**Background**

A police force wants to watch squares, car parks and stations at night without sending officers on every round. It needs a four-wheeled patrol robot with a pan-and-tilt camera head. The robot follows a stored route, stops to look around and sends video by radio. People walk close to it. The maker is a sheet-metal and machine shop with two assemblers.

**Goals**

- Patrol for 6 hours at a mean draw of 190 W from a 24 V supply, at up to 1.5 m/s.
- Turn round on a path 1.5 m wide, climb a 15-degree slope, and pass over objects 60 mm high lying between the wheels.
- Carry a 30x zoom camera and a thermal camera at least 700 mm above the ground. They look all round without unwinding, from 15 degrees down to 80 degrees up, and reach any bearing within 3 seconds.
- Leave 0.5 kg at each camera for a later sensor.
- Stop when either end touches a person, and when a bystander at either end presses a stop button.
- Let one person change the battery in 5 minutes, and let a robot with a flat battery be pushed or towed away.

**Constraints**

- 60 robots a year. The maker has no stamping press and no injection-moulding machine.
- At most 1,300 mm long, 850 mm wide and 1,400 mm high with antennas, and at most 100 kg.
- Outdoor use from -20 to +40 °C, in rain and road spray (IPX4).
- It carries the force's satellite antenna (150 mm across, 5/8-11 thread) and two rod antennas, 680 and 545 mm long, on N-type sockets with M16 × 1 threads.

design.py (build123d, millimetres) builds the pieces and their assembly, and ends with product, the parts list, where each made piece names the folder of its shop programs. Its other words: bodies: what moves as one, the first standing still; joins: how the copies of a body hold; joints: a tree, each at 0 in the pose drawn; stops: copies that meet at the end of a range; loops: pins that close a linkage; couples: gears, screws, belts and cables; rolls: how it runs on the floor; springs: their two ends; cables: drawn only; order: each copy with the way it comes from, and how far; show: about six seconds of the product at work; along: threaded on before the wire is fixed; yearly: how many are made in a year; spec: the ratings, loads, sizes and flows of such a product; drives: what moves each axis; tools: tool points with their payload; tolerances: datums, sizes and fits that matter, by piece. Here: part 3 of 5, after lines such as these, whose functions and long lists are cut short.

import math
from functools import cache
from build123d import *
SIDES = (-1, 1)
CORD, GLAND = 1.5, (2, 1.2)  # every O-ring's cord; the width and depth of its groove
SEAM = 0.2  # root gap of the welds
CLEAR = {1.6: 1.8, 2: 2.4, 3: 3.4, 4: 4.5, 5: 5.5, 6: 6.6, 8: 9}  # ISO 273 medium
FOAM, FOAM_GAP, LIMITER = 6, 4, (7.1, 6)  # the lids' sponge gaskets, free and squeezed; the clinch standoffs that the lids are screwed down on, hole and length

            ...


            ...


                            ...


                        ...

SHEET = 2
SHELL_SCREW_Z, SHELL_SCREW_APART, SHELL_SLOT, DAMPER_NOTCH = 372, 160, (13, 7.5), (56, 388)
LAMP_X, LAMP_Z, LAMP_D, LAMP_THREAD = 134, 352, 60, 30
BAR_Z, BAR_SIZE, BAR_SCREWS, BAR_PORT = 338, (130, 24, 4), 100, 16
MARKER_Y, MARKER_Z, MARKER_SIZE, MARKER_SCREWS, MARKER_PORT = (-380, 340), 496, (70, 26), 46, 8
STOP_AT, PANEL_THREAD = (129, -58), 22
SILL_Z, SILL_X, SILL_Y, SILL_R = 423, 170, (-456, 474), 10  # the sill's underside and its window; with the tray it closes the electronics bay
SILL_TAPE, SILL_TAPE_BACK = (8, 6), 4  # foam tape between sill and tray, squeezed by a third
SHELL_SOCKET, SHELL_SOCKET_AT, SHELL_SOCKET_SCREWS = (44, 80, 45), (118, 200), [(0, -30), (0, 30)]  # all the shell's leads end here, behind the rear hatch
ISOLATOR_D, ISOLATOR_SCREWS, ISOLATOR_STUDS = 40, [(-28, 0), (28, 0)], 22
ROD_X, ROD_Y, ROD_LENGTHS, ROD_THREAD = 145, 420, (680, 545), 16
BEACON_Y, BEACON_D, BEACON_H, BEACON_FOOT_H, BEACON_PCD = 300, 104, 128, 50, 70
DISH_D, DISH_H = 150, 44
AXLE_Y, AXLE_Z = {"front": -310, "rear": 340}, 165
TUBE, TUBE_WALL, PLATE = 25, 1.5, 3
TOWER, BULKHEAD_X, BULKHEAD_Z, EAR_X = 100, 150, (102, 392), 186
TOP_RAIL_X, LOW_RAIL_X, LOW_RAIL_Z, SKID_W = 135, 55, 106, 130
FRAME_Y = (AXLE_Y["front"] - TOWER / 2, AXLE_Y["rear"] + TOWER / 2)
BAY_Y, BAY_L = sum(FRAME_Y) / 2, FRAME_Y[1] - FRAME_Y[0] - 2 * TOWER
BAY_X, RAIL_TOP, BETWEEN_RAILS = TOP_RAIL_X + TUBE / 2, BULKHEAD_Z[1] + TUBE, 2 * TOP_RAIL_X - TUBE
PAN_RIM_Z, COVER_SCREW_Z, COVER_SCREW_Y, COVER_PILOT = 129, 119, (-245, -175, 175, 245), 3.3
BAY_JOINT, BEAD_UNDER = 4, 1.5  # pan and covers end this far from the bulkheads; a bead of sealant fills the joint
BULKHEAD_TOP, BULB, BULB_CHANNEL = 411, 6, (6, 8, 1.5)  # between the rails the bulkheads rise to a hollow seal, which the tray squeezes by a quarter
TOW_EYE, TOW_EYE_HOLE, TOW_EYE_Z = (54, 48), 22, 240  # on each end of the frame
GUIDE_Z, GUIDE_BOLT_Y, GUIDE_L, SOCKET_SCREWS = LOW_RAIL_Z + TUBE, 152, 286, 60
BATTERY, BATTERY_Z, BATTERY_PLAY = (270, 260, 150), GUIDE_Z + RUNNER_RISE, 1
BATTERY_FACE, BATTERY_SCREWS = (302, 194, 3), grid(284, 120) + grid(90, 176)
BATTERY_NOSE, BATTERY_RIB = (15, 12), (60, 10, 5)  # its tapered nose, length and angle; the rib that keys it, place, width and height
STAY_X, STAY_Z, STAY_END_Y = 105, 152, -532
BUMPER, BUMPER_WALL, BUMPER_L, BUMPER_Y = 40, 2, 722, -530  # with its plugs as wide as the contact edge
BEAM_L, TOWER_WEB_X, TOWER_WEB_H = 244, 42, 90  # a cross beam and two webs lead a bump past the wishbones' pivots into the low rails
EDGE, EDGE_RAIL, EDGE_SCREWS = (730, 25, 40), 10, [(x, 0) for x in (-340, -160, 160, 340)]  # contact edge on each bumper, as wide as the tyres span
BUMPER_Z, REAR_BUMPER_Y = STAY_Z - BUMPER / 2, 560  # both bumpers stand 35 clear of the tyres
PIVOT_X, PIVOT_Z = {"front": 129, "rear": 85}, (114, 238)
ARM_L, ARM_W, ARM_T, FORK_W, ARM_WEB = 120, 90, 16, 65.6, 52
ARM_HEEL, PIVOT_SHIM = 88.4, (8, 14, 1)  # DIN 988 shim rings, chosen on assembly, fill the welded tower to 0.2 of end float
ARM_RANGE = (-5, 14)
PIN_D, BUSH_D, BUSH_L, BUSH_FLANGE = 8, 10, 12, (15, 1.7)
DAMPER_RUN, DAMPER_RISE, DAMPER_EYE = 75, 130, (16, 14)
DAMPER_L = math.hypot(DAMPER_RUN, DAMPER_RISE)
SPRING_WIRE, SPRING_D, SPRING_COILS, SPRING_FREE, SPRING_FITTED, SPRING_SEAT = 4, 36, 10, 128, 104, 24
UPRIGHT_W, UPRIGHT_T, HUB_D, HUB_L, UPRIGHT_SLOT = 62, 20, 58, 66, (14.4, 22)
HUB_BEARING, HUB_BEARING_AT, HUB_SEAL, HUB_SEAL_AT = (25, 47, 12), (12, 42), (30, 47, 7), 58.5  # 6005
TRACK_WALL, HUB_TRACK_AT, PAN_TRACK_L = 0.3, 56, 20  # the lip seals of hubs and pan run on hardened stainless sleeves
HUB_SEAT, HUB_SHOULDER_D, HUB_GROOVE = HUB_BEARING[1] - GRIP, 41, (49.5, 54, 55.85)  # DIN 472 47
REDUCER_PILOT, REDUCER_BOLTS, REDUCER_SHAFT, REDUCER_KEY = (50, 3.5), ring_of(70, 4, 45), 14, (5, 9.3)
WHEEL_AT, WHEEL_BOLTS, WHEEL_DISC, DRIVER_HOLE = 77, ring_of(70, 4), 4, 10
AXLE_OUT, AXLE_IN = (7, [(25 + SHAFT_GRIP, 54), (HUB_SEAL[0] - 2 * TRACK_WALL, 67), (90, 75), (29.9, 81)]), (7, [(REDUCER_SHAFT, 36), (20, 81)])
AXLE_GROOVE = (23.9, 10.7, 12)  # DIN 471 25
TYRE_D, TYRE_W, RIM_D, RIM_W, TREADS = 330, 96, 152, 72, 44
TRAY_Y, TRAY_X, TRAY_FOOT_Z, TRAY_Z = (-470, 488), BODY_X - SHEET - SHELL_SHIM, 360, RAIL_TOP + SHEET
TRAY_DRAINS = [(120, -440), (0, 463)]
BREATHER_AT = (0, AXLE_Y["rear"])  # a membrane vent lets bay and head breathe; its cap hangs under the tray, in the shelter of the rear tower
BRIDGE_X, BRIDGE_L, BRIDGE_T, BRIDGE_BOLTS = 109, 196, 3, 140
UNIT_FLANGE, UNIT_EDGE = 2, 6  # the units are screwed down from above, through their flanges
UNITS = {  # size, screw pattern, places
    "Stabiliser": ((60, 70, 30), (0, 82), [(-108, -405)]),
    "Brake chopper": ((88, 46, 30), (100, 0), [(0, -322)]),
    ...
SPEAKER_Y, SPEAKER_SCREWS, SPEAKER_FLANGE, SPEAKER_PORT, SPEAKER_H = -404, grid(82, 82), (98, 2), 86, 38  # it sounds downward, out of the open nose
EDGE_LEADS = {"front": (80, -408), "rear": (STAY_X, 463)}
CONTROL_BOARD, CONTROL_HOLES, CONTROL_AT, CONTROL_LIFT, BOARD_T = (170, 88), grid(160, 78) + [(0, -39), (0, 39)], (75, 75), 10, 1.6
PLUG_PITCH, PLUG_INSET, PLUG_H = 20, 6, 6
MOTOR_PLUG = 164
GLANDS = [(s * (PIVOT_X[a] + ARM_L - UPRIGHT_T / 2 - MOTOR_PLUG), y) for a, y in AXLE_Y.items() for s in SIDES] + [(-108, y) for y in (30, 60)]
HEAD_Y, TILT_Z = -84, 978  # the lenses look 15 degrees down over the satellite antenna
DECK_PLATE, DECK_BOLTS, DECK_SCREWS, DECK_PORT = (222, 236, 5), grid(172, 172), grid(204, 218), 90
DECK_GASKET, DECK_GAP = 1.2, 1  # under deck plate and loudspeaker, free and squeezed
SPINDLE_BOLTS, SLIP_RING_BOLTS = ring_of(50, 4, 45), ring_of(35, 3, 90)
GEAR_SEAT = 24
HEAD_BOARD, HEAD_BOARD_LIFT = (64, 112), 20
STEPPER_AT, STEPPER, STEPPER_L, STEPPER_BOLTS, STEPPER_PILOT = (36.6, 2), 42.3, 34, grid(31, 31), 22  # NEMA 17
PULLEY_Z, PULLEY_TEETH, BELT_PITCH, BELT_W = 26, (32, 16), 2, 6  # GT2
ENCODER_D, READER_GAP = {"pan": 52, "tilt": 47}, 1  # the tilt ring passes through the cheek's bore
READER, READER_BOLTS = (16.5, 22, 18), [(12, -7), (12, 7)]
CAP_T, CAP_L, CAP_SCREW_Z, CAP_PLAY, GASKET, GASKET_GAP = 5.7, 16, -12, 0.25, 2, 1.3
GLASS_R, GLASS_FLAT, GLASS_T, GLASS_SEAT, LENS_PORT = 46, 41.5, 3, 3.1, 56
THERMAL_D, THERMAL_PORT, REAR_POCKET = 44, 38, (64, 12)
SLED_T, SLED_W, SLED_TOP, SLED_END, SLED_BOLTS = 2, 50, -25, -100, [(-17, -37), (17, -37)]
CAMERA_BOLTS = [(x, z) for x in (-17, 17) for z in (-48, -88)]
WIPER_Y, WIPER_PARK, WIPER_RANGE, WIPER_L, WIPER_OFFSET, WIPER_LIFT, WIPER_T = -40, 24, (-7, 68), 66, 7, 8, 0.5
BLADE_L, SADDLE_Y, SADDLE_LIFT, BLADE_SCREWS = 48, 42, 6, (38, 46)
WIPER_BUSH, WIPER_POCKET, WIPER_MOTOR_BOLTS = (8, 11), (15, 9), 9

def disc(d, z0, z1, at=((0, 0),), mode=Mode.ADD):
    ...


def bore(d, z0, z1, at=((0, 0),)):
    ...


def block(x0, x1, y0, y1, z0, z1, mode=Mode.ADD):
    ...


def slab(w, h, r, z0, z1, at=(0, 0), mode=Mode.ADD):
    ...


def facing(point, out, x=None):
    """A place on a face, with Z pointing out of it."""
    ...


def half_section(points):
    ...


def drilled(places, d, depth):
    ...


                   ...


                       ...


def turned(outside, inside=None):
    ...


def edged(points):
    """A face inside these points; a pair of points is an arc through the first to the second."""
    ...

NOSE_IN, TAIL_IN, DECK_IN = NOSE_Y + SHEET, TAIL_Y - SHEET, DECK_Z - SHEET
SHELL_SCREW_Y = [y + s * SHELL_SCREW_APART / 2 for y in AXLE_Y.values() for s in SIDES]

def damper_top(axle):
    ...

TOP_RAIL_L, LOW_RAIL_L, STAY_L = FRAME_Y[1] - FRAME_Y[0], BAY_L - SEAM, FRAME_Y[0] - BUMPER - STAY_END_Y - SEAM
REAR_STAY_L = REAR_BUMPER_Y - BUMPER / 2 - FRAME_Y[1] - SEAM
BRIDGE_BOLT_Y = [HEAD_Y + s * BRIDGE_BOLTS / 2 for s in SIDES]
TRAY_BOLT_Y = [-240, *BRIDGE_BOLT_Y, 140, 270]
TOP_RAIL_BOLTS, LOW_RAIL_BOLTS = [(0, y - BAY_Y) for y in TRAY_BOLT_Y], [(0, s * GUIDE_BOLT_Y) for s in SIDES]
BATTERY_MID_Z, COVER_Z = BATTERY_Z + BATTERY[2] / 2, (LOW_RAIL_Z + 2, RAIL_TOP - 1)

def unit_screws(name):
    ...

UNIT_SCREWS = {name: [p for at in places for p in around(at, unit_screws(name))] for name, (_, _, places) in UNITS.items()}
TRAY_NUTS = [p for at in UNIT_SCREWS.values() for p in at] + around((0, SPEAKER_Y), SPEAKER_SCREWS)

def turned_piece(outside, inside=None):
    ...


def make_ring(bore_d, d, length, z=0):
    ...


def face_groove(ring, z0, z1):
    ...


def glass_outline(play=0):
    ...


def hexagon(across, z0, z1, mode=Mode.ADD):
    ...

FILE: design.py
def make_bulkhead_seal():
    """Along X, on the plate's edge. Its hollow bulb is drawn solid"""
    width, grip, web = BULB_CHANNEL
    with BuildPart() as seal:
        with BuildSketch(Plane.YZ):
            with Locations((0, (web + BULB - grip) / 2)):
                RectangleRounded(width, grip + web + BULB, 1)
            Rectangle(PLATE, grip, align=(Align.CENTER, Align.MAX), mode=Mode.SUBTRACT)
        extrude(amount=BETWEEN_RAILS / 2, both=True)
    return seal.part


def make_bay_sealant():
    """Runs down one cover's end, across the pan's and up the other cover's."""
    floor, top = LOW_RAIL_Z - SHEET - BEAD_UNDER, BULKHEAD_Z[1]
    with BuildPart() as bead:
        with BuildSketch() as section:
            for x, z, mode in ((BAY_X + SHEET, floor, Mode.ADD), (BAY_X - SHEET, LOW_RAIL_Z, Mode.SUBTRACT)):
                with Locations((0, z)):
                    Rectangle(2 * x, top - z, align=(Align.CENTER, Align.MIN), mode=mode)
            fillet([v for v in section.vertices() if v.Y < PAN_RIM_Z], SHEET)
        extrude(amount=BAY_JOINT / 2, both=True)
    return bead.part


def make_hub_cap():
    return turned_piece((-8, [(20.5, 0), (26, 1.5)]))


def make_tube_plug(size, wall):
    with BuildPart() as plug:
        slab(size, size, 1.5 * wall, 0, 4)
        slab(*[size - 2 * wall + 0.08] * 2, wall, -14, 0)
        slab(size - 4 * wall, size - 4 * wall, 1, -14, 0, mode=Mode.SUBTRACT)
    return plug.part


def make_tyre():
    r, bead, half = TYRE_D / 2, RIM_D / 2, TYRE_W / 2
    outside = [(bead, 0), (bead, RIM_W / 2), (bead + 13, RIM_W / 2), [(r - 46, half - 0.5), (r - 17, half - 2)], [(r - 7.3, half - 7.6), (r - 2.5, half - 18)], [(r - 0.8, half / 4), (r, 0)]]
    inside = [(bead, 0), (bead, RIM_W / 2 - 9), (bead + 13, RIM_W / 2 - 7), [(r - 46, half - 7.5), (r - 20, half - 10)], [(r - 12, half - 24), (r - 10, 0)]]
    with BuildPart() as tyre:
        with BuildSketch(Plane.XZ):
            add(edged(outside))
            add(edged(inside), mode=Mode.SUBTRACT)
            mirror(about=Plane.XZ)
            with Locations((r, -8), (r, 8)):
                Rectangle(8, 3, mode=Mode.SUBTRACT)
        revolve(axis=Axis.Z)
        with BuildSketch(Plane.XZ, mode=Mode.PRIVATE) as notch:
            Polygon((r - 4.5, 12), (r - 7, half - 15), (r - 21, half - 4), (r - 21, half + 1), (r + 2, half + 1), (r + 2, 12), align=None)
        tread = Solid.extrude(Pos(0, -2.5, 0) * notch.sketch.face(), (0, 5, 0))
        add([Rot(0, 0, 360 * (k + s / 4) / TREADS) * Rot(90 - 90 * s, 0, 0) * tread for k in range(TREADS) for s in SIDES], mode=Mode.SUBTRACT)
    return tyre.part


def make_rim():
    r, half = RIM_D / 2, RIM_W / 2
    side = [(15, WHEEL_DISC / 2), (r - 10, WHEEL_DISC / 2), (r - 2.5, 10), (r - 2.5, half + 2.5), (r + 12, half + 2.5), (r + 12, half), (r, half)]
    with BuildPart() as rim:
        revolve(half_section(side + [(x, -z) for x, z in side[::-1]]), Axis.Z)
        bore(CLEAR[8], -5, 5, WHEEL_BOLTS)
        bore(18, -5, 5, ring_of(108, 8, 22.5))
        with Locations(Pos(r - 8, 0, 24) * Rot(0, -60, 0)):  # valve
            Cylinder(3.5, 20)
    return rim.part


REDUCER_L, SERVO_L, BRAKE_L, FEEDBACK_L, SERVO_W = 72, 72, 30, 15, 60
REDUCER_THREAD = 12


def make_wheel_reducer():
    with BuildPart() as reducer:
        slab(SERVO_W, SERVO_W, 3, -14, 0)
        disc(SERVO_W - 2, -REDUCER_L, -14)
        slab(SERVO_W, SERVO_W, 3, -REDUCER_L, 16 - REDUCER_L)
        disc(REDUCER_PILOT[0], 0, 3)
        bore(17.2, -24, 3)
        bore(24.2, -30, -24)
        bore(5, -REDUCER_THREAD, 0, REDUCER_BOLTS)
    return reducer.part


def make_reducer_shaft():
    with BuildPart() as shaft:
        revolve(turned((-29.9, [(24, -24.1), (17, 4), (REDUCER_SHAFT - 0.03, 33)])), Axis.Z)
        block(0, 9, -2.48, 2.48, 9, 31)  # key 5 x 5
    return shaft.part


def make_wheel_motor():
    with BuildPart() as motor:
        slab(SERVO_W, SERVO_W, 8, -REDUCER_L - SERVO_L, -REDUCER_L)
    return motor.part


def make_wheel_brake():
    with BuildPart() as brake:
        slab(SERVO_W - 2, SERVO_W - 2, 12, -REDUCER_L - SERVO_L - BRAKE_L, -REDUCER_L - SERVO_L)
    return brake.part


def make_wheel_encoder():
    end = -REDUCER_L - SERVO_L - BRAKE_L
    with BuildPart() as encoder:
        slab(SERVO_W - 4, SERVO_W - 4, 12, end - FEEDBACK_L, end)
        block(-11, 11, SERVO_W / 2 - 1, SERVO_W / 2 + 10, -MOTOR_PLUG - 12, -MOTOR_PLUG + 10)  # keyed socket
        block(-11, 11, 20, SERVO_W / 2, -MOTOR_PLUG - 12, end)
    return encoder.part


# The damper stands on its lower eye; Z points to the upper eye, Y along the pins.
DAMPER_BODY, DAMPER_PISTON, DAMPER_BUFFER = (60.5, 66.5, 112, 138), (75.4, 81.4), 34
COLLAR_AT = SPRING_SEAT + SPRING_FITTED


def damper_eye(z):
    with Locations(Pos(0, 0, z) * Rot(90, 0, 0)):
        Cylinder(DAMPER_EYE[0] / 2, DAMPER_EYE[1])
        Cylinder(PIN_D / 2 + 0.03, DAMPER_EYE[1], mode=Mode.SUBTRACT)


def make_damper_body():
    end, gland, head, top = DAMPER_BODY
    with BuildPart() as body:
        disc(24, end, top)
        disc(12, top, DAMPER_L - 5)
        damper_eye(DAMPER_L)
        bore(8.1, end, gland)
        bore(18, gland, head)
    return body.part


def make_damper_rod():
    with BuildPart() as rod:
        revolve(turned((5, [(12, SPRING_SEAT - 4), (SPRING_D + 1, SPRING_SEAT), (27, SPRING_SEAT + 3), (8, DAMPER_PISTON[0]), (17.9, DAMPER_PISTON[1])])), Axis.Z)
        damper_eye(0)
    return rod.part


def make_bump_stop():
    return make_ring(8, 22, DAMPER_BUFFER - SPRING_SEAT - 3, SPRING_SEAT + 3)


def notched_ring(outside):
    with BuildPart() as ring:
        revolve(turned(outside, (outside[0], [(24, outside[1][-1][1])])), Axis.Z)
        with PolarLocations(outside[1][-1][0] / 2, 4, 45):
            Box(4, 4, 2 * DAMPER_L, mode=Mode.SUBTRACT)
    return ring.part


def make_spring_collar(): return notched_ring((COLLAR_AT - 3, [(27, COLLAR_AT), (SPRING_D + 1, COLLAR_AT + 5)]))
def make_collar_lock_ring(): return notched_ring((COLLAR_AT + 5, [(33, COLLAR_AT + 8)]))


def make_battery():
    """Slides in along -Z; its face plate closes the bay."""
    (depth, w, h), (nose, taper), (rib, rib_w, rib_h) = BATTERY, BATTERY_NOSE, BATTERY_RIB
    with BuildPart() as pack:
        slab(w, h, 4, nose - depth, 0)
        extrude(pack.faces().sort_by(Axis.Z)[0], amount=nose, taper=taper)
        block(rib - rib_w / 2, rib + rib_w / 2, 0, h / 2 + rib_h, nose - depth, 0)
        slab(*BATTERY_FACE[:2], 6, 0, BATTERY_FACE[2])
        bore(CLEAR[5], 0, BATTERY_FACE[2], BATTERY_SCREWS)
        block(-60, 60, -6, 6, 3, 30)  # handle
        block(-50, 50, -6, 6, 3, 22, Mode.SUBTRACT)
    return pack.part


BATTERY_X = BAY_X + SHEET + FOAM_GAP
SOCKET_H, UNIT_THREAD = BAY_X + BATTERY_X - BATTERY[0], 8


def make_battery_socket():
    with BuildPart() as socket:
        slab(SOCKET_SCREWS + 16, 36, 4, 0, SOCKET_H)
        bore(4, 0, UNIT_THREAD, [(s * SOCKET_SCREWS / 2, 0) for s in SIDES])
    return socket.part


def make_unit(name):
    (w, d, h), screws_apart, _ = UNITS[name]
    with BuildPart() as unit:
        slab(*(max(size, apart + 2 * UNIT_EDGE) for size, apart in zip((w, d), screws_apart)), 3, 0, UNIT_FLANGE)
        slab(w, d, 3, 0, h)
        if name in ("Computer", "Servo driver", "Converter", "Stabiliser", "Brake chopper"):  # cooling fins
            with Locations((0, 0, h)):
                with GridLocations(8, 1, int(w / 8) - 1, 1):
                    Box(5, d - 26, h / 3, mode=Mode.SUBTRACT)
        elif name == "Fuse block":  # blade fuses
            with Locations((0, 0, h)):
                with GridLocations(13, 1, 6, 1):
                    Box(5, 19, 12)
        elif name == "Contactor":
            disc(24, h, h + 8)
        with Locations((0, 0, h + PLUG_H / 2)):  # two rows of keyed sockets
            with GridLocations(PLUG_PITCH, d - 2 * PLUG_INSET, w // PLUG_PITCH, 2):
                Box(15, 9, PLUG_H)
        bore(CLEAR[4], 0, UNIT_FLANGE, unit_screws(name))
    return unit.part


def make_shell_socket():
    """Hangs from the deck; the plug of the tray's leads goes into its end."""
    w, length, h = SHELL_SOCKET
    with BuildPart() as socket:
        slab(w, length, 4, -h, 0)
        slab(w - 14, length - 10, 3, -h - PLUG_H, -h)
        block(w / 2 - 8, w / 2 - 5, 10, 16, -h - PLUG_H, -h)  # key
        bore(4, -UNIT_THREAD, 0, SHELL_SOCKET_SCREWS)
    return socket.part


def make_panel_part(thread, behind, profile):
    """Stands on the panel at z = 0, with its threaded barrel behind."""
    with BuildPart() as part:
        revolve(Plane.XZ * edged([(0, -behind), (thread / 2, -behind), (thread / 2, 0), *profile]), Axis.Z)
    return part.part


PANEL_DEPTH, ROD_DEPTH, LAMP_DEPTH, ISOLATOR_DEPTH = 38, 16, 26, 44


def make_lamp():
    r = LAMP_D / 2
    with BuildPart() as lamp:
        add(make_panel_part(LAMP_THREAD, LAMP_DEPTH, [(r, 0), (r, 3), [(r - 1.5, 6.5), (r - 5, 8)], (r - 8, 8), (r - 11, 12), (16, 12), (16, 9), (0, 9)]))
        bore(4, 5, 9, ring_of(LAMP_D - 7, 12))
    return lamp.part


def make_lamp_lens():
    with BuildPart() as lens:
        revolve(Plane.XZ * edged([(0, 9), (16, 9), (16, 12), [(10, 21.5), (0, 25)]]), Axis.Z)
    return lens.part


def make_isolator():
    with BuildPart() as switch:
        add(make_panel_part(ISOLATOR_D, ISOLATOR_DEPTH - 14, [(20, 4), (12, 8), (0, 8)]))
        slab(70, 46, 14, 0, 4)
        slab(8, 32, 3, 8, 20)
        disc(8, -ISOLATOR_DEPTH, 0, [(s * ISOLATOR_STUDS / 2, 0) for s in SIDES])
        block(-1, 1, -12, 12, -ISOLATOR_DEPTH - 2, 0)  # wall between the studs
        bore(CLEAR[4], 0, 4, ISOLATOR_SCREWS)
    return switch.part


def make_charge_socket():
    return make_panel_part(PANEL_THREAD, PANEL_DEPTH, [(16, 0), (16, 3), (13, 3), (13, 14), (11, 16), (0, 16)])


def make_release_switch():
    with BuildPart() as switch:
        add(make_panel_part(PANEL_THREAD, PANEL_DEPTH, [(14.5, 0), (14.5, 8), (10, 11), (10, 16), (0, 16)]))
        block(-1, 1, -5, 5, 10, 16, Mode.SUBTRACT)  # keyway
    return switch.part


FERRULE_H = 84

def make_antenna_socket():
    with BuildPart() as socket:
        add(make_panel_part(ROD_THREAD, ROD_DEPTH, [(11, 0), (11, 4), (9, 4), (9, 10), (10.5, 10), (10.5, 28), (9, 28), (9, FERRULE_H), (7, FERRULE_H), (7, FERRULE_H + 25), (0, FERRULE_H + 25)]))
        face_groove("Antenna", 0, GLAND[1])
    return socket.part


def make_antenna_rod(length):
    with BuildPart() as rod:
        revolve(turned((FERRULE_H, [(20, length - 32), (23, length)])), Axis.Z)
        bore(14.1, FERRULE_H, length - 5)
    return rod.part


DISH_RIM = (1.5, 18, 24)


def make_dish():
    wall, low, high = DISH_RIM
    r = DISH_D / 2 - wall
    with BuildPart() as dish:
        revolve(Plane.XZ * edged([(0, 0), (14, 0), (14, 8), (r - 5, 16), (r, low), (r, high), [(r - 1.5, 28), (r - 7, 31)], [(r / 2, DISH_H - 4), (0, DISH_H)]]), Axis.Z)
        bore(15.875, 0, 16)
    return dish.part


def make_dish_rim():
    wall, low, high = DISH_RIM
    return turned_piece((low, [(DISH_D, high)]), (low, [(DISH_D - 2 * wall, high)]))


def make_dish_bolt():
    with BuildPart() as bolt:
        disc(15.875, -16, 0)
        hexagon(22, 0, 8)
    return bolt.part


BEACON_BASE, BEACON_FLUTES = 34, 20


def make_beacon_base():
    with BuildPart() as base:
        disc(BEACON_D - 4, 0, BEACON_BASE)
        bore(4, 0, 12, ring_of(BEACON_PCD, 3, 90))
    return base.part


def make_beacon_lens():
    r, height = BEACON_D / 2, BEACON_H - 10 - BEACON_BASE
    with BuildPart() as lens:
        revolve(half_section([(r - 4, BEACON_BASE), (r - 2, BEACON_BASE), (r, BEACON_H - 10), (r - 2, BEACON_H - 10)]), Axis.Z)
        with PolarLocations(r + 0.4, BEACON_FLUTES):
            with Locations(Pos(0, 0, BEACON_BASE + height / 2) * Rot(0, math.degrees(math.atan2(2, height)), 0)):
                Cylinder(2, height - 8, mode=Mode.SUBTRACT)
        disc(40, BEACON_BASE, BEACON_H - 30)
        disc(2 * r - 5, BEACON_BASE, BEACON_BASE + 2)
    return lens.part


def make_beacon_top():
    r = BEACON_D / 2
    with BuildPart() as top:
        revolve(Plane.XZ * edged([(0, BEACON_H - 10), (r, BEACON_H - 10), (r, BEACON_H - 5), (r - 3, BEACON_H - 2), (r - 7, BEACON_H - 2), (r - 8, BEACON_H - 4), [(r / 2, BEACON_H - 1), (0, BEACON_H)]]), Axis.Z)
    return top.part


MARKER_BASE = 8


def make_marker_base():
    with BuildPart() as base:
        slab(*MARKER_SIZE, 9, 0, MARKER_BASE)
        bore(3, 0, 7, [(s * MARKER_SCREWS / 2, 0) for s in SIDES])
    return base.part


def make_marker_lens():
    half = MARKER_SIZE[0] / 2 - 1
    with BuildPart() as lens:
        slab(2 * half, MARKER_SIZE[1] - 2, 8, MARKER_BASE, 22)
        extrude(Plane.XZ * edged([(-half, 0), (half, 0), (half, MARKER_BASE + 4), [(0, 20), (-half, MARKER_BASE + 4)]]), amount=20, both=True, mode=Mode.INTERSECT)
    return lens.part


def make_nose_sensor():
    w, h, t = BAR_SIZE
    with BuildPart() as bar:
        slab(w, h, h / 2 - 0.5, 0, t)
        disc(36, 0, t + 2, [(6, 24)])  # driving camera
        disc(24, 0, t + 6, [(-13, -4), (13, -4)])  # range finders
        bore(16, t + 4, t + 6, [(-13, -4), (13, -4)])
        bore(20, t + 1, t + 2, [(6, 26)])
        disc(BAR_PORT - 1, -18, 0)
        bore(3, 0, t - 0.4, [(s * BAR_SCREWS / 2, 0) for s in SIDES])
    return bar.part


def make_speaker():
    """Lies on its face."""
    size, t = SPEAKER_FLANGE
    with BuildPart() as speaker:
        slab(size, size, 8, 0, t)
        revolve(half_section([(0, t), (46, t), (22, 22), (28, 22), (28, SPEAKER_H), (0, SPEAKER_H)]), Axis.Z)
        revolve(half_section([(0, 0), (SPEAKER_PORT / 2, 0), (12, 16), (0, 12)]), Axis.Z, mode=Mode.SUBTRACT)
        bore(CLEAR[4], 0, t, SPEAKER_SCREWS)
    return speaker.part


def make_lock_nut():  # KM6
    with BuildPart() as nut:
        revolve(turned((0, [(37, 1), (45, 7)]), (0, [(30, 7)])), Axis.Z)
        with PolarLocations(22.5, 4, 45):
            Box(4, 5, 20, mode=Mode.SUBTRACT)
    return nut.part


SLIP_RING_L, SLIP_RING_TOP = 33, 42


def make_slip_ring():
    with BuildPart() as ring:
        disc(44.5, -2.5, 0)
        disc(22, -10, SLIP_RING_L)
        bore(CLEAR[3], -3, 0, SLIP_RING_BOLTS)
        bore(14.1, 4, SLIP_RING_L - 6)
        bore(8.1, SLIP_RING_L - 6, SLIP_RING_L)
    return ring.part


def make_slip_ring_rotor():
    return turned_piece((4.1, [(14, SLIP_RING_L - 6.1), (8, SLIP_RING_TOP)]))


def make_encoder_ring(axis):
    return make_ring(GEAR_SEAT, ENCODER_D[axis], 4)


def make_encoder_reader():
    length, w, h = READER
    with BuildPart() as reader:
        block(0, length, -w / 2, w / 2, 0, h)
        bore(3, 0, 8, READER_BOLTS)
    return reader.part


def make_stepper():
    with BuildPart() as motor:
        block(-STEPPER / 2, STEPPER / 2, -STEPPER / 2, STEPPER / 2, -STEPPER_L, 0)
        chamfer(motor.edges().filter_by(Axis.Z), 4.5)
        disc(STEPPER_PILOT, 0, 2)
        block(-8, 8, -3, 3, -STEPPER_L - PLUG_H, -STEPPER_L)  # keyed socket
        bore(5.1, -24, 2)
        bore(3, -4.5, 0, STEPPER_BOLTS)
    return motor.part


def make_stepper_shaft():
    with BuildPart() as shaft:
        disc(5, -23.9, 24)
        block(2, 3, -3, 3, 9, 24, Mode.SUBTRACT)
    return shaft.part


PULLEY_R = [n * BELT_PITCH / (2 * math.pi) - 0.254 for n in PULLEY_TEETH]
PULLEY_HUB = (16, 13)


def make_pulley(k, shaft):
    r = PULLEY_R[k]
    with BuildPart() as pulley:
        with BuildSketch(Plane.XY.offset(1)):
            Circle(r)
            with PolarLocations(r, PULLEY_TEETH[k]):
                Rectangle(1.5, 1.2, mode=Mode.SUBTRACT)
        extrude(amount=BELT_W + 1)
        disc(2 * r + 3.4, 0, 1)
        disc(2 * r + 3.4, BELT_W + 2, BELT_W + 3)
        disc(PULLEY_HUB[k], BELT_W + 3, 15)
        bore(shaft, 0, 15)
        drilled([facing((PULLEY_HUB[k] / 2, 0, 12), (1, 0, 0))], 3, PULLEY_HUB[k] / 2)
    return pulley.part


def make_belt():
    (big, small), apart = PULLEY_R, math.hypot(*STEPPER_AT)
    lean = math.degrees(math.acos((big - small) / apart))

    def loop(out):
        on = lambda x, r, a: (x + (r + out) * cos(a), (r + out) * sin(a))
        return edged([on(0, big, lean), [on(0, big, 180), on(0, big, -lean)], on(apart, small, -lean), [on(apart, small, 0), on(apart, small, lean)]])

    with BuildPart() as belt:
        extrude(loop(0.9) - loop(0), amount=BELT_W, dir=(0, 0, 1))
        for s in SIDES:  # teeth only on the free runs
            with Locations(Rot(0, 0, s * lean) * Pos(big - 0.2, 0, BELT_W / 2)):
                with Locations(*[(0, -s * BELT_PITCH * k, 0) for k in range(3, 17)]):
                    Box(1, 1.1, BELT_W)
    return belt.part


def make_board_standoff():
    with BuildPart() as standoff:
        hexagon(5.5, 0, HEAD_BOARD_LIFT)
        disc(3, -6, 0)
        bore(3, HEAD_BOARD_LIFT - 7, HEAD_BOARD_LIFT)
    return standoff.part


def make_camera_window():
    with BuildPart() as glass:
        extrude(glass_outline(), amount=-GLASS_T)
        bore(WIPER_BUSH[1] + 1, -GLASS_T, 0, [(0, WIPER_Y)])
        block(-6, 6, WIPER_Y - 10, WIPER_Y, -GLASS_T, 0, Mode.SUBTRACT)
    return glass.part


def make_thermal_window():
    return turned_piece((-GLASS_T, [(THERMAL_D, 0)]))


CAMERA_FRONT = -CAP_L - SLED_T - 2


def camera_threads():
    drilled([facing((x, SLED_TOP, z), (0, -1, 0)) for x, z in CAMERA_BOLTS], 3, 5)


def make_zoom_camera():
    with BuildPart() as camera:
        slab(50, 60, 2, -96, CAMERA_FRONT, (0, SLED_TOP + 30))
        disc(48, CAMERA_FRONT, -6)
        bore(38, -9, -6)
        camera_threads()
    return camera.part


def make_thermal_core():
    with BuildPart() as core:
        slab(44, 44, 3, -84, -40)
        block(-22, 22, SLED_TOP, -20, -94, -40)
        disc(THERMAL_PORT - 2, -40, -6)
        bore(26, -9, -6)
        camera_threads()
    return core.part


def make_wiper_motor():  # N20
    with BuildPart() as motor:
        block(-6, 6, -5, 5, -9, 0)
        slab(12, 10, 3, -24, -9)
        slab(12, 10, 1, -33, -24)
        disc(4, 0, 0.8)
        bore(3.1, -7, 0.8)
        bore(1.6, -2.5, 0, [(s * WIPER_MOTOR_BOLTS / 2, 0) for s in SIDES])
    return motor.part


def make_wiper_motor_shaft():
    with BuildPart() as shaft:
        disc(3, -6.9, 10)
        block(1, 2, -2, 2, 2, 10, Mode.SUBTRACT)
    return shaft.part


def make_wiper_bush():
    return turned_piece((-WIPER_POCKET[1], [(WIPER_BUSH[0] + 0.04, -GLASS_SEAT), (WIPER_BUSH[1], WIPER_LIFT - 0.3)]), (-WIPER_POCKET[1], [(6.02, WIPER_LIFT - 0.3)]))


BLADE_BACK, BLADE_PIN = (3, 3.2), (1.2, 2.3)  # width and height of its back; the pin that it rocks on


def blade_pin(d, length, mode):
    with Locations((0, SADDLE_Y, BLADE_PIN[1])):
        Cylinder(d / 2, length, rotation=(0, 90, 0), mode=mode)


def make_wiper_blade():
    half, top = BLADE_BACK[0] / 2, BLADE_BACK[1]
    with BuildPart() as blade:
        with BuildSketch(Plane.XZ.offset(-WIPER_L)):
            Polygon((-half, top), (half, top), (half, 1.4), (0.3, -0.2), (-0.3, -0.2), (-half, 1.4), align=None)
        extrude(amount=BLADE_L)
        blade_pin(BLADE_PIN[0] + 0.05, 2 * half, Mode.SUBTRACT)
    return blade.part


def make_wiper_saddle():
    half = BLADE_BACK[0] / 2 + 0.1
    with BuildPart() as saddle:
        slab(2 * half + 2, 14, 1, 1.2, SADDLE_LIFT, (0, SADDLE_Y))
        block(-half, half, 0, WIPER_L, 0, SADDLE_LIFT - 2, Mode.SUBTRACT)
        blade_pin(BLADE_PIN[0], 2 * half + 2, Mode.ADD)
        bore(2, SADDLE_LIFT - 2, SADDLE_LIFT, [(0, y) for y in BLADE_SCREWS])
    return saddle.part


# Cable gland and stop button, as sold

CABLE_GLAND_D = 16  # entry thread, major diameter
CABLE_GLAND_TL = 8  # length of the entry thread, from the hexagon
CABLE_GLAND_RING = 1  # sealing ring under the hexagon, squeezed
CABLE_GLAND_S = 19  # spanner size of body and dome nut
CABLE_GLAND_H = 23  # height above the panel, tightened
CABLE_GLAND_HEX = 5.5  # top of the body's hexagon above the panel
CABLE_GLAND_NECK = 16.1  # neck inside the dome nut
CABLE_GLAND_SEAL = 13.2  # outside of the seal
CABLE_GLAND_CMAX = 10  # thickest cable
CABLE_GLAND_NS = 22  # spanner size of the locknut
CABLE_GLAND_NT = 5  # thickness of the locknut
CABLE_GLAND_PANEL = 2  # panel between sealing ring and locknut, as drawn


def cable_gland_helper(s, z, h):
    with BuildPart() as hexagon:
        with Locations((0, 0, z)):
            Cylinder(0.578 * s, h, align=(Align.CENTER, Align.CENTER, Align.MIN))
        chamfer(hexagon.faces().sort_by(Axis.Z)[-1].edges(), 0.05 * s)
        with BuildSketch(Plane.XY.offset(z)):
            RegularPolygon(s / 2, 6, major_radius=False)
        extrude(amount=h, mode=Mode.INTERSECT)
    return hexagon.part


def make_cable_gland_body():
    r, top, end = CABLE_GLAND_D / 2, 0.66 * CABLE_GLAND_H, CABLE_GLAND_RING - CABLE_GLAND_TL
    with BuildPart() as body:
        add(cable_gland_helper(CABLE_GLAND_S, CABLE_GLAND_RING, CABLE_GLAND_HEX - CABLE_GLAND_RING))
        with BuildSketch(Plane.XZ):  # entry thread below, neck for the dome nut above
            Polygon((0, end), (r - 0.7, end), (r, end + 0.7), (r, CABLE_GLAND_RING + 0.5), (CABLE_GLAND_NECK / 2, CABLE_GLAND_RING + 0.5), (CABLE_GLAND_NECK / 2, top), (0, top), align=None)
        revolve(axis=Axis.Z)
        with BuildSketch(Plane.XZ):  # cable bore, and the pocket of the seal
            Polygon((0, -CABLE_GLAND_TL - 1), (CABLE_GLAND_CMAX / 2 + 0.4, -CABLE_GLAND_TL - 1), (CABLE_GLAND_CMAX / 2 + 0.4, CABLE_GLAND_HEX), (CABLE_GLAND_SEAL / 2, CABLE_GLAND_HEX), (CABLE_GLAND_SEAL / 2, top + 1), (0, top + 1), align=None)
        revolve(axis=Axis.Z, mode=Mode.SUBTRACT)
    return body.part


def make_cable_gland_seal():
    with BuildPart() as seal:
        with BuildSketch(Plane.XZ):
            Polygon((CABLE_GLAND_CMAX / 2, CABLE_GLAND_HEX), (CABLE_GLAND_SEAL / 2 - 0.05, CABLE_GLAND_HEX), (CABLE_GLAND_SEAL / 2 - 0.05, 0.7 * CABLE_GLAND_H), (CABLE_GLAND_CMAX / 2 + 0.6, 0.93 * CABLE_GLAND_H), (CABLE_GLAND_CMAX / 2, 0.93 * CABLE_GLAND_H), align=None)
        revolve(axis=Axis.Z)
        with BuildSketch():  # the sealing ring under the hexagon
            Circle(CABLE_GLAND_S / 2)
            Circle(CABLE_GLAND_D / 2 + 0.1, mode=Mode.SUBTRACT)
        extrude(amount=CABLE_GLAND_RING)
    return seal.part


def make_cable_gland_dome_nut():
    low, mouth = CABLE_GLAND_HEX + 1, CABLE_GLAND_CMAX / 2 + 0.7
    with BuildPart() as nut:
        add(cable_gland_helper(CABLE_GLAND_S, low, 0.64 * CABLE_GLAND_H - low))
        with BuildSketch(Plane.XZ):  # the rounded dome
            with BuildLine():
                Polyline((0, low), (0.48 * CABLE_GLAND_S, low), (0.48 * CABLE_GLAND_S, 0.7 * CABLE_GLAND_H))
                RadiusArc((0.48 * CABLE_GLAND_S, 0.7 * CABLE_GLAND_H), (mouth + 0.5, CABLE_GLAND_H), -0.42 * CABLE_GLAND_S)
                Polyline((mouth + 0.5, CABLE_GLAND_H), (0, CABLE_GLAND_H), (0, low))
            make_face()
        revolve(axis=Axis.Z)
        with BuildSketch(Plane.XZ):  # thread, then the cone that squeezes the seal
            Polygon((0, low - 1), (CABLE_GLAND_NECK / 2 + 0.05, low - 1), (CABLE_GLAND_NECK / 2 + 0.05, 0.67 * CABLE_GLAND_H), (CABLE_GLAND_SEAL / 2, 0.7 * CABLE_GLAND_H + 0.1), (mouth, 0.93 * CABLE_GLAND_H), (mouth, CABLE_GLAND_H + 1), (0, CABLE_GLAND_H + 1), align=None)
        revolve(axis=Axis.Z, mode=Mode.SUBTRACT)
    return nut.part


def make_cable_gland_locknut():
    with BuildPart() as nut:
        add(cable_gland_helper(CABLE_GLAND_NS, CABLE_GLAND_PANEL, CABLE_GLAND_NT), rotation=(180, 0, 0))
        Cylinder(CABLE_GLAND_D / 2 + 0.05, 4 * CABLE_GLAND_H, mode=Mode.SUBTRACT)
    return nut.part


EMERGENCY_STOP_D = 22  # threaded body in the hole
EMERGENCY_STOP_COLLAR = 29.5  # collar diameter
EMERGENCY_STOP_COLLAR_H = 11  # collar height
EMERGENCY_STOP_HEAD = 30  # mushroom head diameter
EMERGENCY_STOP_HEAD_H = 19  # head height
EMERGENCY_STOP_RISE = 39  # head's top above the panel, without a key
EMERGENCY_STOP_TRAVEL = 5  # travel to the latch
EMERGENCY_STOP_KEY_D = 0  # lock barrel in the head, 0 for twist release
EMERGENCY_STOP_PANEL = 2  # panel thickness that it is drawn for
EMERGENCY_STOP_MAX_PANEL = 5  # thickest panel
EMERGENCY_STOP_NUT = 29  # fixing ring diameter
EMERGENCY_STOP_NUT_H = 6  # fixing ring height
EMERGENCY_STOP_DEEP = 47  # depth behind the panel's front, without solder tabs
EMERGENCY_STOP_BLOCK_W = 10  # width of one contact block
EMERGENCY_STOP_BLOCK_L = 38  # length of the contact blocks
EMERGENCY_STOP_BLOCKS = 3  # contact blocks side by side
EMERGENCY_STOP_SCREW = 5.5  # head of a terminal screw, turned from behind (0: solder tabs)
EMERGENCY_STOP_TERM_W = 0  # solder tab's width (0: screw terminals)
EMERGENCY_STOP_TERM_T = 0  # solder tab's thickness
EMERGENCY_STOP_TERM_L = 0  # solder tab's length


def make_emergency_stop_body():
    with BuildPart() as body:
        Cylinder(EMERGENCY_STOP_COLLAR / 2, EMERGENCY_STOP_COLLAR_H, align=(Align.CENTER, Align.CENTER, Align.MIN))
        fillet(body.edges().group_by(Axis.Z)[-1], 1.2)
        Cylinder(EMERGENCY_STOP_D / 2, EMERGENCY_STOP_MAX_PANEL + EMERGENCY_STOP_NUT_H + 2, rotation=(180, 0, 0), align=(Align.CENTER, Align.CENTER, Align.MIN))
        with Locations((0, 0, EMERGENCY_STOP_COLLAR_H)):
            Cylinder(0.41 * EMERGENCY_STOP_D + 0.15, 2 * EMERGENCY_STOP_TRAVEL + 2, mode=Mode.SUBTRACT)  # the head's stem slides here
    return body.part


def make_emergency_stop_head():
    with BuildPart() as head:
        with Locations((0, 0, EMERGENCY_STOP_RISE - EMERGENCY_STOP_HEAD_H / 2)):
            Cylinder(EMERGENCY_STOP_HEAD / 2, EMERGENCY_STOP_HEAD_H)
        fillet(head.edges().group_by(Axis.Z)[-1], 0.5 * EMERGENCY_STOP_HEAD_H)
        fillet(head.edges().group_by(Axis.Z)[0], 1.5)
        with Locations((0, 0, EMERGENCY_STOP_COLLAR_H - 0.8)):
            Cylinder(0.41 * EMERGENCY_STOP_D, EMERGENCY_STOP_RISE - EMERGENCY_STOP_COLLAR_H - 2, align=(Align.CENTER, Align.CENTER, Align.MIN))
        if EMERGENCY_STOP_KEY_D:
            with Locations((0, 0, EMERGENCY_STOP_RISE - 1)):
                Cylinder(EMERGENCY_STOP_KEY_D / 2, 5, align=(Align.CENTER, Align.CENTER, Align.MIN))
            with Locations((0, 0, EMERGENCY_STOP_RISE + 4)):
                Box(2, 0.55 * EMERGENCY_STOP_KEY_D, 6, mode=Mode.SUBTRACT)  # keyway
        else:
            with BuildSketch(Plane.XY.offset(EMERGENCY_STOP_RISE)):  # arrows that show the way to turn
                for a in (0, 120, 240):
                    SlotArc(CenterArc((0, 0), 0.19 * EMERGENCY_STOP_HEAD, a, 60), 0.035 * EMERGENCY_STOP_HEAD)
                    with Locations(Location((0.19 * EMERGENCY_STOP_HEAD * math.cos(math.radians(a)), 0.19 * EMERGENCY_STOP_HEAD * math.sin(math.radians(a)), 0), (0, 0, a + 30))):
                        RegularPolygon(0.07 * EMERGENCY_STOP_HEAD, 3)
            extrude(amount=-0.7, mode=Mode.SUBTRACT)
    return head.part


def make_emergency_stop_nut():
    with BuildPart() as nut:
        with Locations((0, 0, -EMERGENCY_STOP_PANEL - EMERGENCY_STOP_NUT_H / 2)):
            Cylinder(EMERGENCY_STOP_NUT / 2, EMERGENCY_STOP_NUT_H)
            with PolarLocations(EMERGENCY_STOP_NUT / 2, 12):
                Cylinder(0.05 * EMERGENCY_STOP_NUT, EMERGENCY_STOP_NUT_H, mode=Mode.SUBTRACT)
            Cylinder(EMERGENCY_STOP_D / 2, EMERGENCY_STOP_NUT_H, mode=Mode.SUBTRACT)
    return nut.part


def make_emergency_stop_contacts():
    top = -EMERGENCY_STOP_MAX_PANEL - EMERGENCY_STOP_NUT_H - 2
    with BuildPart() as contacts:
        with Locations((0, 0, top - 3)):
            Box(EMERGENCY_STOP_COLLAR, EMERGENCY_STOP_COLLAR, 6)  # coupling on the body's end
        fillet(contacts.edges().filter_by(Axis.Z), 2)
        with Locations((0, 0, (top - 6 - EMERGENCY_STOP_DEEP) / 2)):
            with GridLocations(EMERGENCY_STOP_BLOCK_W, 0, EMERGENCY_STOP_BLOCKS, 1):
                Box(EMERGENCY_STOP_BLOCK_W - 0.3, EMERGENCY_STOP_BLOCK_L, EMERGENCY_STOP_DEEP + top - 6)
        if EMERGENCY_STOP_SCREW:
            with GridLocations(EMERGENCY_STOP_BLOCK_W, EMERGENCY_STOP_BLOCK_L, EMERGENCY_STOP_BLOCKS, 2):
                with Locations((0, 0, 8 - EMERGENCY_STOP_DEEP)):
                    Box(4.5, 12, 4.5, mode=Mode.SUBTRACT)  # the wire goes in at the block's end
            with GridLocations(EMERGENCY_STOP_BLOCK_W, EMERGENCY_STOP_BLOCK_L - 10, EMERGENCY_STOP_BLOCKS, 2):
                with Locations((0, 0, -EMERGENCY_STOP_DEEP)):
                    Cylinder(EMERGENCY_STOP_SCREW / 2 + 0.5, 6, mode=Mode.SUBTRACT)
                with Locations((0, 0, 2.2 - EMERGENCY_STOP_DEEP)):
                    Cylinder(EMERGENCY_STOP_SCREW / 2, 2.4)  # terminal screw, sunk
                with Locations((0, 0, 1 - EMERGENCY_STOP_DEEP)):
                    Box(EMERGENCY_STOP_SCREW, 1, 1.6, mode=Mode.SUBTRACT)
        else:
            with Locations((0, 0, -EMERGENCY_STOP_DEEP - EMERGENCY_STOP_TERM_L / 2)):
                with GridLocations(EMERGENCY_STOP_BLOCK_W, EMERGENCY_STOP_BLOCK_L - 1.6 * EMERGENCY_STOP_TERM_W, EMERGENCY_STOP_BLOCKS, 2):
                    Box(EMERGENCY_STOP_TERM_W, EMERGENCY_STOP_TERM_T, EMERGENCY_STOP_TERM_L)
    return contacts.part


# Where each copy goes, what holds it, and in which order

UP, DOWN, LEFT, RIGHT, FRONT, REAR = (Vector(v) for v in ((0, 0, 1), (0, 0, -1), (1, 0, 0), (-1, 0, 0), (0, -1, 0), (0, 1, 0)))
PLACES, BODIES, FASTENERS, DOWELS = {}, {"chassis": []}, {}, {}
JOINS, JOINTS, LOOPS, STOPS, SPRINGS, COUPLES, DRIVES, WHEELS = [], [], [], [], [], [], [], []
STANDARD = {"Cap screw": "ISO4762", "Button screw": "ISO7380", "Sunk screw": "ISO10642", "Set screw": "ISO4026", "Hexagon bolt": "ISO4017",
            "Pan screw": "ISO7045", "Tapping screw": "TAPPING"}


def put(piece, place, body="chassis"):
    PLACES.setdefault(piece, []).append(place)
    BODIES.setdefault(body, []).append(name := f"{piece}-{len(PLACES[piece])}")
    return name


def axis_of(place): return Plane(place).z_dir
def xyz(v): return [round(c, 3) + 0 for c in v]
def step(copies, way=UP, travel=60): return {"put": [copies] if isinstance(copies, str) else list(copies), "from": xyz(way), "travel": travel}
def group(name, steps, way=UP, travel=60): return [{"group": name, "steps": steps}, step("@" + name, way, travel)]


def join(kind, first, *others):
    JOINS.extend([first, other, kind] for other in others)


def screws(kind, m, length, places, body="chassis", travel=None):
    """Screws whose heads bear at these places: one step for each way that they go in."""
    # Machine screws get medium thread lock; those through the walls of head, pods and deck get sealant under the head as well
    size = f"{m}x{length}" if kind == "Tapping screw" else f"M{m}x{length}"
    FASTENERS[f"{kind} {size}"] = (STANDARD[kind], m, length, size)
    ways = {}
    for place in places:
        ways.setdefault(tuple(xyz(axis_of(place))), []).append(put(f"{kind} {size}", place, body))
    return [step(names, way, travel or length + 2) for way, names in ways.items()]


def fitted(piece, places, body="chassis", travel=20, kind=None, to=None):
    """Parts that go on along their own axes."""
    steps = [step(put(piece, place, body), axis_of(place), travel) for place in places]
    if kind:
        join(kind, to, *(s["put"][0] for s in steps))
    return steps


def dowels(size, places, to, body="chassis", travel=15):
    """Driven in along Z; each place is the dowel's leading end."""
    DOWELS[name := "Dowel {}x{}".format(*size)] = size
    return fitted(name, places, body, travel, "press", to)


def gland(place):
    return [step([put(f"Cable gland {part}", place) for part in ("body", "seal", "dome nut")], UP, 20), step(put("Cable gland locknut", place), DOWN, 20)]


def bearing(name, place, shaft, housing):
    """Both rings; shaft and housing are each (copy, body)."""
    rings = [put(f"{name} inner ring", place, shaft[1]), put(f"{name} outer ring", place, housing[1])]
    join("press", rings[0], shaft[0])
    join("press", rings[1], housing[0])
    return rings


def hinge(name, on, moves, at, axis, **more):
    JOINTS.append({"name": name, "type": "hinge", "on": on, "moves": moves, "at": xyz(at), "axis": xyz(axis), **more})


EDGE_AT = {"front": facing((0, BUMPER_Y - BUMPER / 2, BUMPER_Z), FRONT, LEFT), "rear": facing((0, REAR_BUMPER_Y + BUMPER / 2, BUMPER_Z), REAR, LEFT)}


def fit_frame():
    upright = lambda y: facing((0, y + PLATE / 2, 0), FRONT, LEFT)
    walls = {a: [put(f"{a.title()} bulkhead", upright(y + s * (TOWER - PLATE) / 2)) for s in SIDES] for a, y in AXLE_Y.items()}
    skids = {a: put("Skid plate", Pos(0, y, BULKHEAD_Z[0] + 4)) for a, y in AXLE_Y.items()}
    low = [put("Low rail", Pos(s * LOW_RAIL_X, BAY_Y, LOW_RAIL_Z + TUBE / 2)) for s in SIDES]
    top = [put("Top rail", Pos(s * TOP_RAIL_X, BAY_Y, RAIL_TOP - TUBE / 2)) for s in SIDES]
    sleeves = [put("Crush sleeve", rail * p) for name, bolts in (("Low rail", LOW_RAIL_BOLTS), ("Top rail", TOP_RAIL_BOLTS))
               for rail in PLACES[name] for p in on_top(bolts, TUBE_WALL - TUBE / 2)]
    stays = [put("Bumper stay", Pos(s * STAY_X, STAY_END_Y + STAY_L / 2, STAY_Z + TUBE / 2)) for s in SIDES]
    rear_stays = [put("Rear stay", Pos(s * LOW_RAIL_X, FRAME_Y[1] + (REAR_STAY_L + SEAM) / 2, BUMPER_Z)) for s in SIDES]
    bars = [put("Bumper", facing((0, y, BUMPER_Z), DOWN * way.Y, way)) for y, way in ((BUMPER_Y, FRONT), (REAR_BUMPER_Y, REAR))]
    beam = put("Bumper beam", Pos(0, FRAME_Y[0] - (BUMPER + SEAM) / 2, STAY_Z + TUBE / 2) * Rot(0, 0, 90))
    eyes = [put("Tow eye", facing((-PLATE / 2, y + s * SEAM / 2, TOW_EYE_Z), LEFT, REAR * s)) for s, y in zip(SIDES, FRAME_Y)]
    webs = [put("Tower web", facing((s * TOWER_WEB_X - PLATE / 2, AXLE_Y["front"], LOW_RAIL_Z + PLATE + SEAM / 2), LEFT, REAR)) for s in SIDES]
    for rail in low:
        join("weld", rail, walls["front"][1], walls["rear"][0])
    for rail in top:
        join("weld", rail, *walls["front"], *walls["rear"])
    for a in AXLE_Y:
        join("weld", skids[a], *walls[a])
    join("weld", walls["front"][0], beam, eyes[0])
    join("weld", walls["rear"][1], *rear_stays, eyes[1])
    join("weld", bars[1], *rear_stays)
    for stay, web in zip(stays, webs):
        join("weld", stay, beam, bars[0])
        join("weld", web, *walls["front"], skids["front"])
    nuts = [s for rail, place in zip(top, PLACES["Top rail"]) for s in fitted("Weld nut M6", [place * p for p in underneath(TOP_RAIL_BOLTS, -TUBE / 2)], kind="weld", to=rail)]

    def plugs(plug, piece, tubes, length):
        return [s for tube, place in zip(tubes, PLACES[piece]) for s in fitted(plug, [place * facing((0, e * length / 2, 0), REAR * e, LEFT) for e in SIDES], kind="press", to=tube)]

    steps = [step(walls["front"][1]), step(low, REAR), step(walls["rear"][0], REAR), step(skids["front"], FRONT), step(webs, FRONT), step(skids["rear"], REAR),
             step(walls["front"][0], FRONT), step(walls["rear"][1], REAR), step(top), *nuts, step(beam, FRONT), step(stays, FRONT), step(bars[0], DOWN), step(eyes[0], FRONT),
             step([*rear_stays, eyes[1]], REAR), step(bars[1], REAR), step(sleeves, UP, 30),
             *plugs("Tube plug", "Bumper", bars, BUMPER_L), *plugs("Tube plug", "Bumper beam", [beam], BEAM_L), *plugs("Rail plug", "Top rail", top, TOP_RAIL_L)]
    for place in EDGE_AT.values():
        steps += [step([put("Edge rail", place), put("Contact edge", place)], axis_of(place)), *screws("Button screw", 4, 8, inside(place, EDGE_SCREWS, BUMPER_WALL), travel=50),
                  *fitted("Deck grommet", inside(place, [(STAY_X, 0)], BUMPER))]
    return steps


def fit_corner(axle, side):
    name, y, out = f"{axle} {'left' if side > 0 else 'right'}", AXLE_Y[axle], LEFT * side
    bay = REAR if axle == "front" else FRONT
    lower, upper, carrier, wheel, tube, rod = (f"{name} {part}" for part in ("lower arm", "upper arm", "upright", "wheel", "damper", "damper rod"))
    inner = [Vector(side * PIVOT_X[axle], y, z) for z in PIVOT_Z]
    outer = [p + out * ARM_L for p in inner]
    top = Vector(side * damper_top(axle)[0], y, damper_top(axle)[1])
    hub = facing((side * (PIVOT_X[axle] + ARM_L - UPRIGHT_T / 2), y, AXLE_Z), out, REAR * side)
    strut = facing(outer[1], top - outer[1], REAR.cross(top - outer[1]))
    along = lambda s: hub * Pos(0, 0, s)

    def pin(at, length, body):
        return [*fitted(f"Shoulder screw 8x{length}", [facing(at + bay * (length / 2), bay)], body, length + 14),
                *fitted("Flange lock nut", [facing(at - bay * (length / 2), -bay)], body, 14)]

    def bushes(at, width, body, to):
        return fitted("Pivot bush", [facing(at + REAR * (s * width / 2), REAR * s) for s in SIDES], body, 16, "press", to)

    steps = []
    for at, body in zip(inner, (lower, upper)):
        arm = put("Wishbone", facing(at, UP, out), body)
        shims = fitted("Shim ring", [facing(at + REAR * (s * (ARM_HEEL / 2 + BUSH_FLANGE[1])), REAR * s) for s in SIDES], body, 5)
        steps += [*group(body, [step(arm), *bushes(at, ARM_HEEL, body, arm), *shims], out, 200), *pin(at, TOWER, "chassis")]

    upright, stub = put("Upright", hub, carrier), put("Stub axle", hub, wheel)
    track = put("Hub seal track", along(HUB_TRACK_AT), wheel)
    join("press", track, stub)
    rings = [bearing("Hub bearing", along(s), (stub, wheel), (upright, carrier)) for s in HUB_BEARING_AT]
    drive = [put(piece, hub, carrier) for piece in ("Wheel reducer", "Wheel motor", "Wheel brake", "Wheel encoder")] + [put("Reducer shaft", hub, wheel)]
    steps += group(f"{name} hub", [
        step(upright), *[s for at in outer for s in bushes(at, UPRIGHT_W, carrier, upright)],
        step(rings[0], out, 70), *fitted("Bearing spacer", [along(HUB_BEARING_AT[0] + HUB_BEARING[2])], wheel, 60), step(rings[1], out, 40),
        *fitted("Hub circlip", [along(HUB_GROOVE[1])], carrier), *fitted("Hub seal", [along(HUB_SEAL_AT)], carrier, 20, "press", upright),
        *group(f"{name} axle", [step(stub), step(track, -out, 70)], out, 80), *fitted("Axle circlip", [along(AXLE_GROOVE[2]) * Rot(180, 0, 0)], wheel), step(drive, -out, 50),
        *screws("Cap screw", 5, 30, [hub * p for p in on_top(REDUCER_BOLTS, UPRIGHT_T)], carrier, 95),
        *fitted("Hub cap", [along(AXLE_OUT[1][-1][1])], wheel, 12, "press", stub)], out, 260)
    steps += pin(outer[0], ARM_W, lower)

    body, piston, buffer, spring = put("Damper body", strut, tube), put("Damper rod", strut, rod), put("Bump stop", strut, rod), put("Spring", strut * Pos(0, 0, SPRING_SEAT))
    steps += [{"group": f"{name} strut", "steps": [step([body, piston, buffer]), step(spring, axis_of(strut), 150), *fitted("Spring collar", [strut], tube, 40),
                                                    *fitted("Collar lock ring", [strut], tube, 30)]},
              {"put": [f"@{name} strut"], "path": [[0, 0, 6], xyz(out * 140)]},
              step([put("Damper sleeve", facing(top + REAR * (s * (DAMPER_EYE[1] / 2 + 0.25)), REAR * s)) for s in SIDES], out * cos(30) + UP * sin(30), 80),
              *pin(top, TOWER, "chassis"), *pin(outer[1], ARM_W, upper)]

    tyre = put("Tyre", along(WHEEL_AT), wheel)
    last = [step([put("Rim", along(WHEEL_AT), wheel), tyre], out, 130), *screws("Hexagon bolt", 8, 12, [hub * p for p in on_top(WHEEL_BOLTS, WHEEL_AT + WHEEL_DISC / 2)], wheel)]

    lift = FRONT * side
    hinge(f"{name} suspension", "chassis", lower, inner[0], lift, range=ARM_RANGE)
    hinge(f"{name} lower pivot", lower, carrier, outer[0], lift)
    hinge(f"{name} upper pivot", "chassis", upper, inner[1], lift)
    hinge(f"{name} damper pivot", "chassis", tube, top, lift)
    JOINTS.append({"name": f"{name} damper stroke", "type": "slide", "on": tube, "moves": rod, "at": xyz(outer[1]), "axis": xyz(axis_of(strut)), "range": [-9, 26.5]})
    hinge(wheel, carrier, wheel, along(WHEEL_AT).position, LEFT)
    LOOPS.extend({"between": [b, upper], "at": xyz(outer[1]), "axis": xyz(lift)} for b in (carrier, rod))
    STOPS.extend({"joint": f"{name} suspension", "at": at, "between": [body, other]} for at, other in zip(ARM_RANGE, (piston, buffer)))
    SPRINGS.append({"copy": spring, "from": [rod, xyz((strut * Pos(0, 0, SPRING_SEAT)).position)], "to": [tube, xyz((strut * Pos(0, 0, COLLAR_AT)).position)]})
    DRIVES.append({"joint": wheel, "by": [drive[0], drive[-1]], "rated": 26, "peak": 43, "speed": 600, "brake": True})
    WHEELS.append([wheel, tyre])
    return steps, last

def fit_tray():
    tray, bridge, under = put("Tray", Pos()), put("Head bridge", Pos(0, HEAD_Y, 0)), TRAY_Z - SHEET
    board_holes, speaker = around(CONTROL_AT, CONTROL_HOLES), Pos(0, SPEAKER_Y, TRAY_Z + DECK_GAP)
    studs, unit_nuts = [put("Clinch standoff", p) for p in on_top(board_holes, under)], [put("Clinch nut M4", p) for p in underneath(TRAY_NUTS, under)]
    join("press", tray, *studs, *unit_nuts)
    steps = [step(tray), step(studs + unit_nuts, DOWN, 15),
             *fitted("Clinch nut M6", [facing((s * (TRAY_X - SHEET), y, SHELL_SCREW_Z), (-s, 0, 0)) for s in SIDES for y in SHELL_SCREW_Y], kind="press", to=tray),
             *fitted("Sill tape", [Pos(0, 0, (TRAY_Z + SILL_Z - SILL_TAPE[1]) / 2)], kind="glue", to=tray), *fitted("Deck grommet", on_top(EDGE_LEADS.values(), TRAY_Z)),
             *fitted("Drain valve", on_top(TRAY_DRAINS, TRAY_Z)), *fitted("Breather", underneath([BREATHER_AT], under)), *fitted("Breather nut", on_top([BREATHER_AT], TRAY_Z)),
             *(s for place in on_top(GLANDS, TRAY_Z) for s in gland(place)), step(put("Control board", Pos(*CONTROL_AT, under + CONTROL_LIFT))),
             *screws("Button screw", 3, 6, on_top(board_holes, under + CONTROL_LIFT + BOARD_T)),
             *fitted("Speaker gasket", [speaker * Pos(0, 0, -(DECK_GAP + DECK_GASKET) / 2)]), *fitted("Speaker", [speaker]),
             *screws("Button screw", 4, 8, [speaker * p for p in on_top(SPEAKER_SCREWS, SPEAKER_FLANGE[1])])]
    for name, (_, _, places) in UNITS.items():
        steps += [*fitted(name, on_top(places, TRAY_Z)), *screws("Button screw", 4, 8, on_top(UNIT_SCREWS[name], TRAY_Z + UNIT_FLANGE))]
    nuts = fitted("Clinch nut M6", underneath([(x, HEAD_Y + y) for x, y in DECK_BOLTS], DECK_IN - BRIDGE_T), kind="press", to=bridge)
    return [*group("tray", steps, UP, 100), *group("bridge", [step(bridge), *nuts], UP, 100),
            *screws("Button screw", 6, 40, [Pos(x, y, TRAY_Z + BRIDGE_T * (y in BRIDGE_BOLT_Y)) for x in (-TOP_RAIL_X, TOP_RAIL_X) for y in TRAY_BOLT_Y])]


def bay_wall(s, y, z, x=BAY_X + SHEET): return facing((s * x, BAY_Y + y, z), (s, 0, 0), REAR * s)
def inside(place, at=((0, 0),), depth=SHEET): return [place * p for p in underneath(at, -depth)]


def through_panel(pieces, place, nut, depth=SHEET):
    return [step([put(piece, place) for piece in pieces], axis_of(place), 45), *fitted(nut, inside(place, depth=depth), travel=42)]


def limiters(m, place, at, to):
    """Clinch standoffs, pressed into the sheet from behind."""
    standoffs = [put(f"Clinch standoff M{m}", place * p) for p in on_top(at, -SHEET)]
    join("press", to, *standoffs)
    return step(standoffs, -axis_of(place), 10)


def sponge(piece, place): return fitted(piece, [place * Pos(0, 0, (FOAM_GAP - FOAM) / 2)])


BATTERY_WINDOW = bay_wall(1, 0, BATTERY_MID_Z)
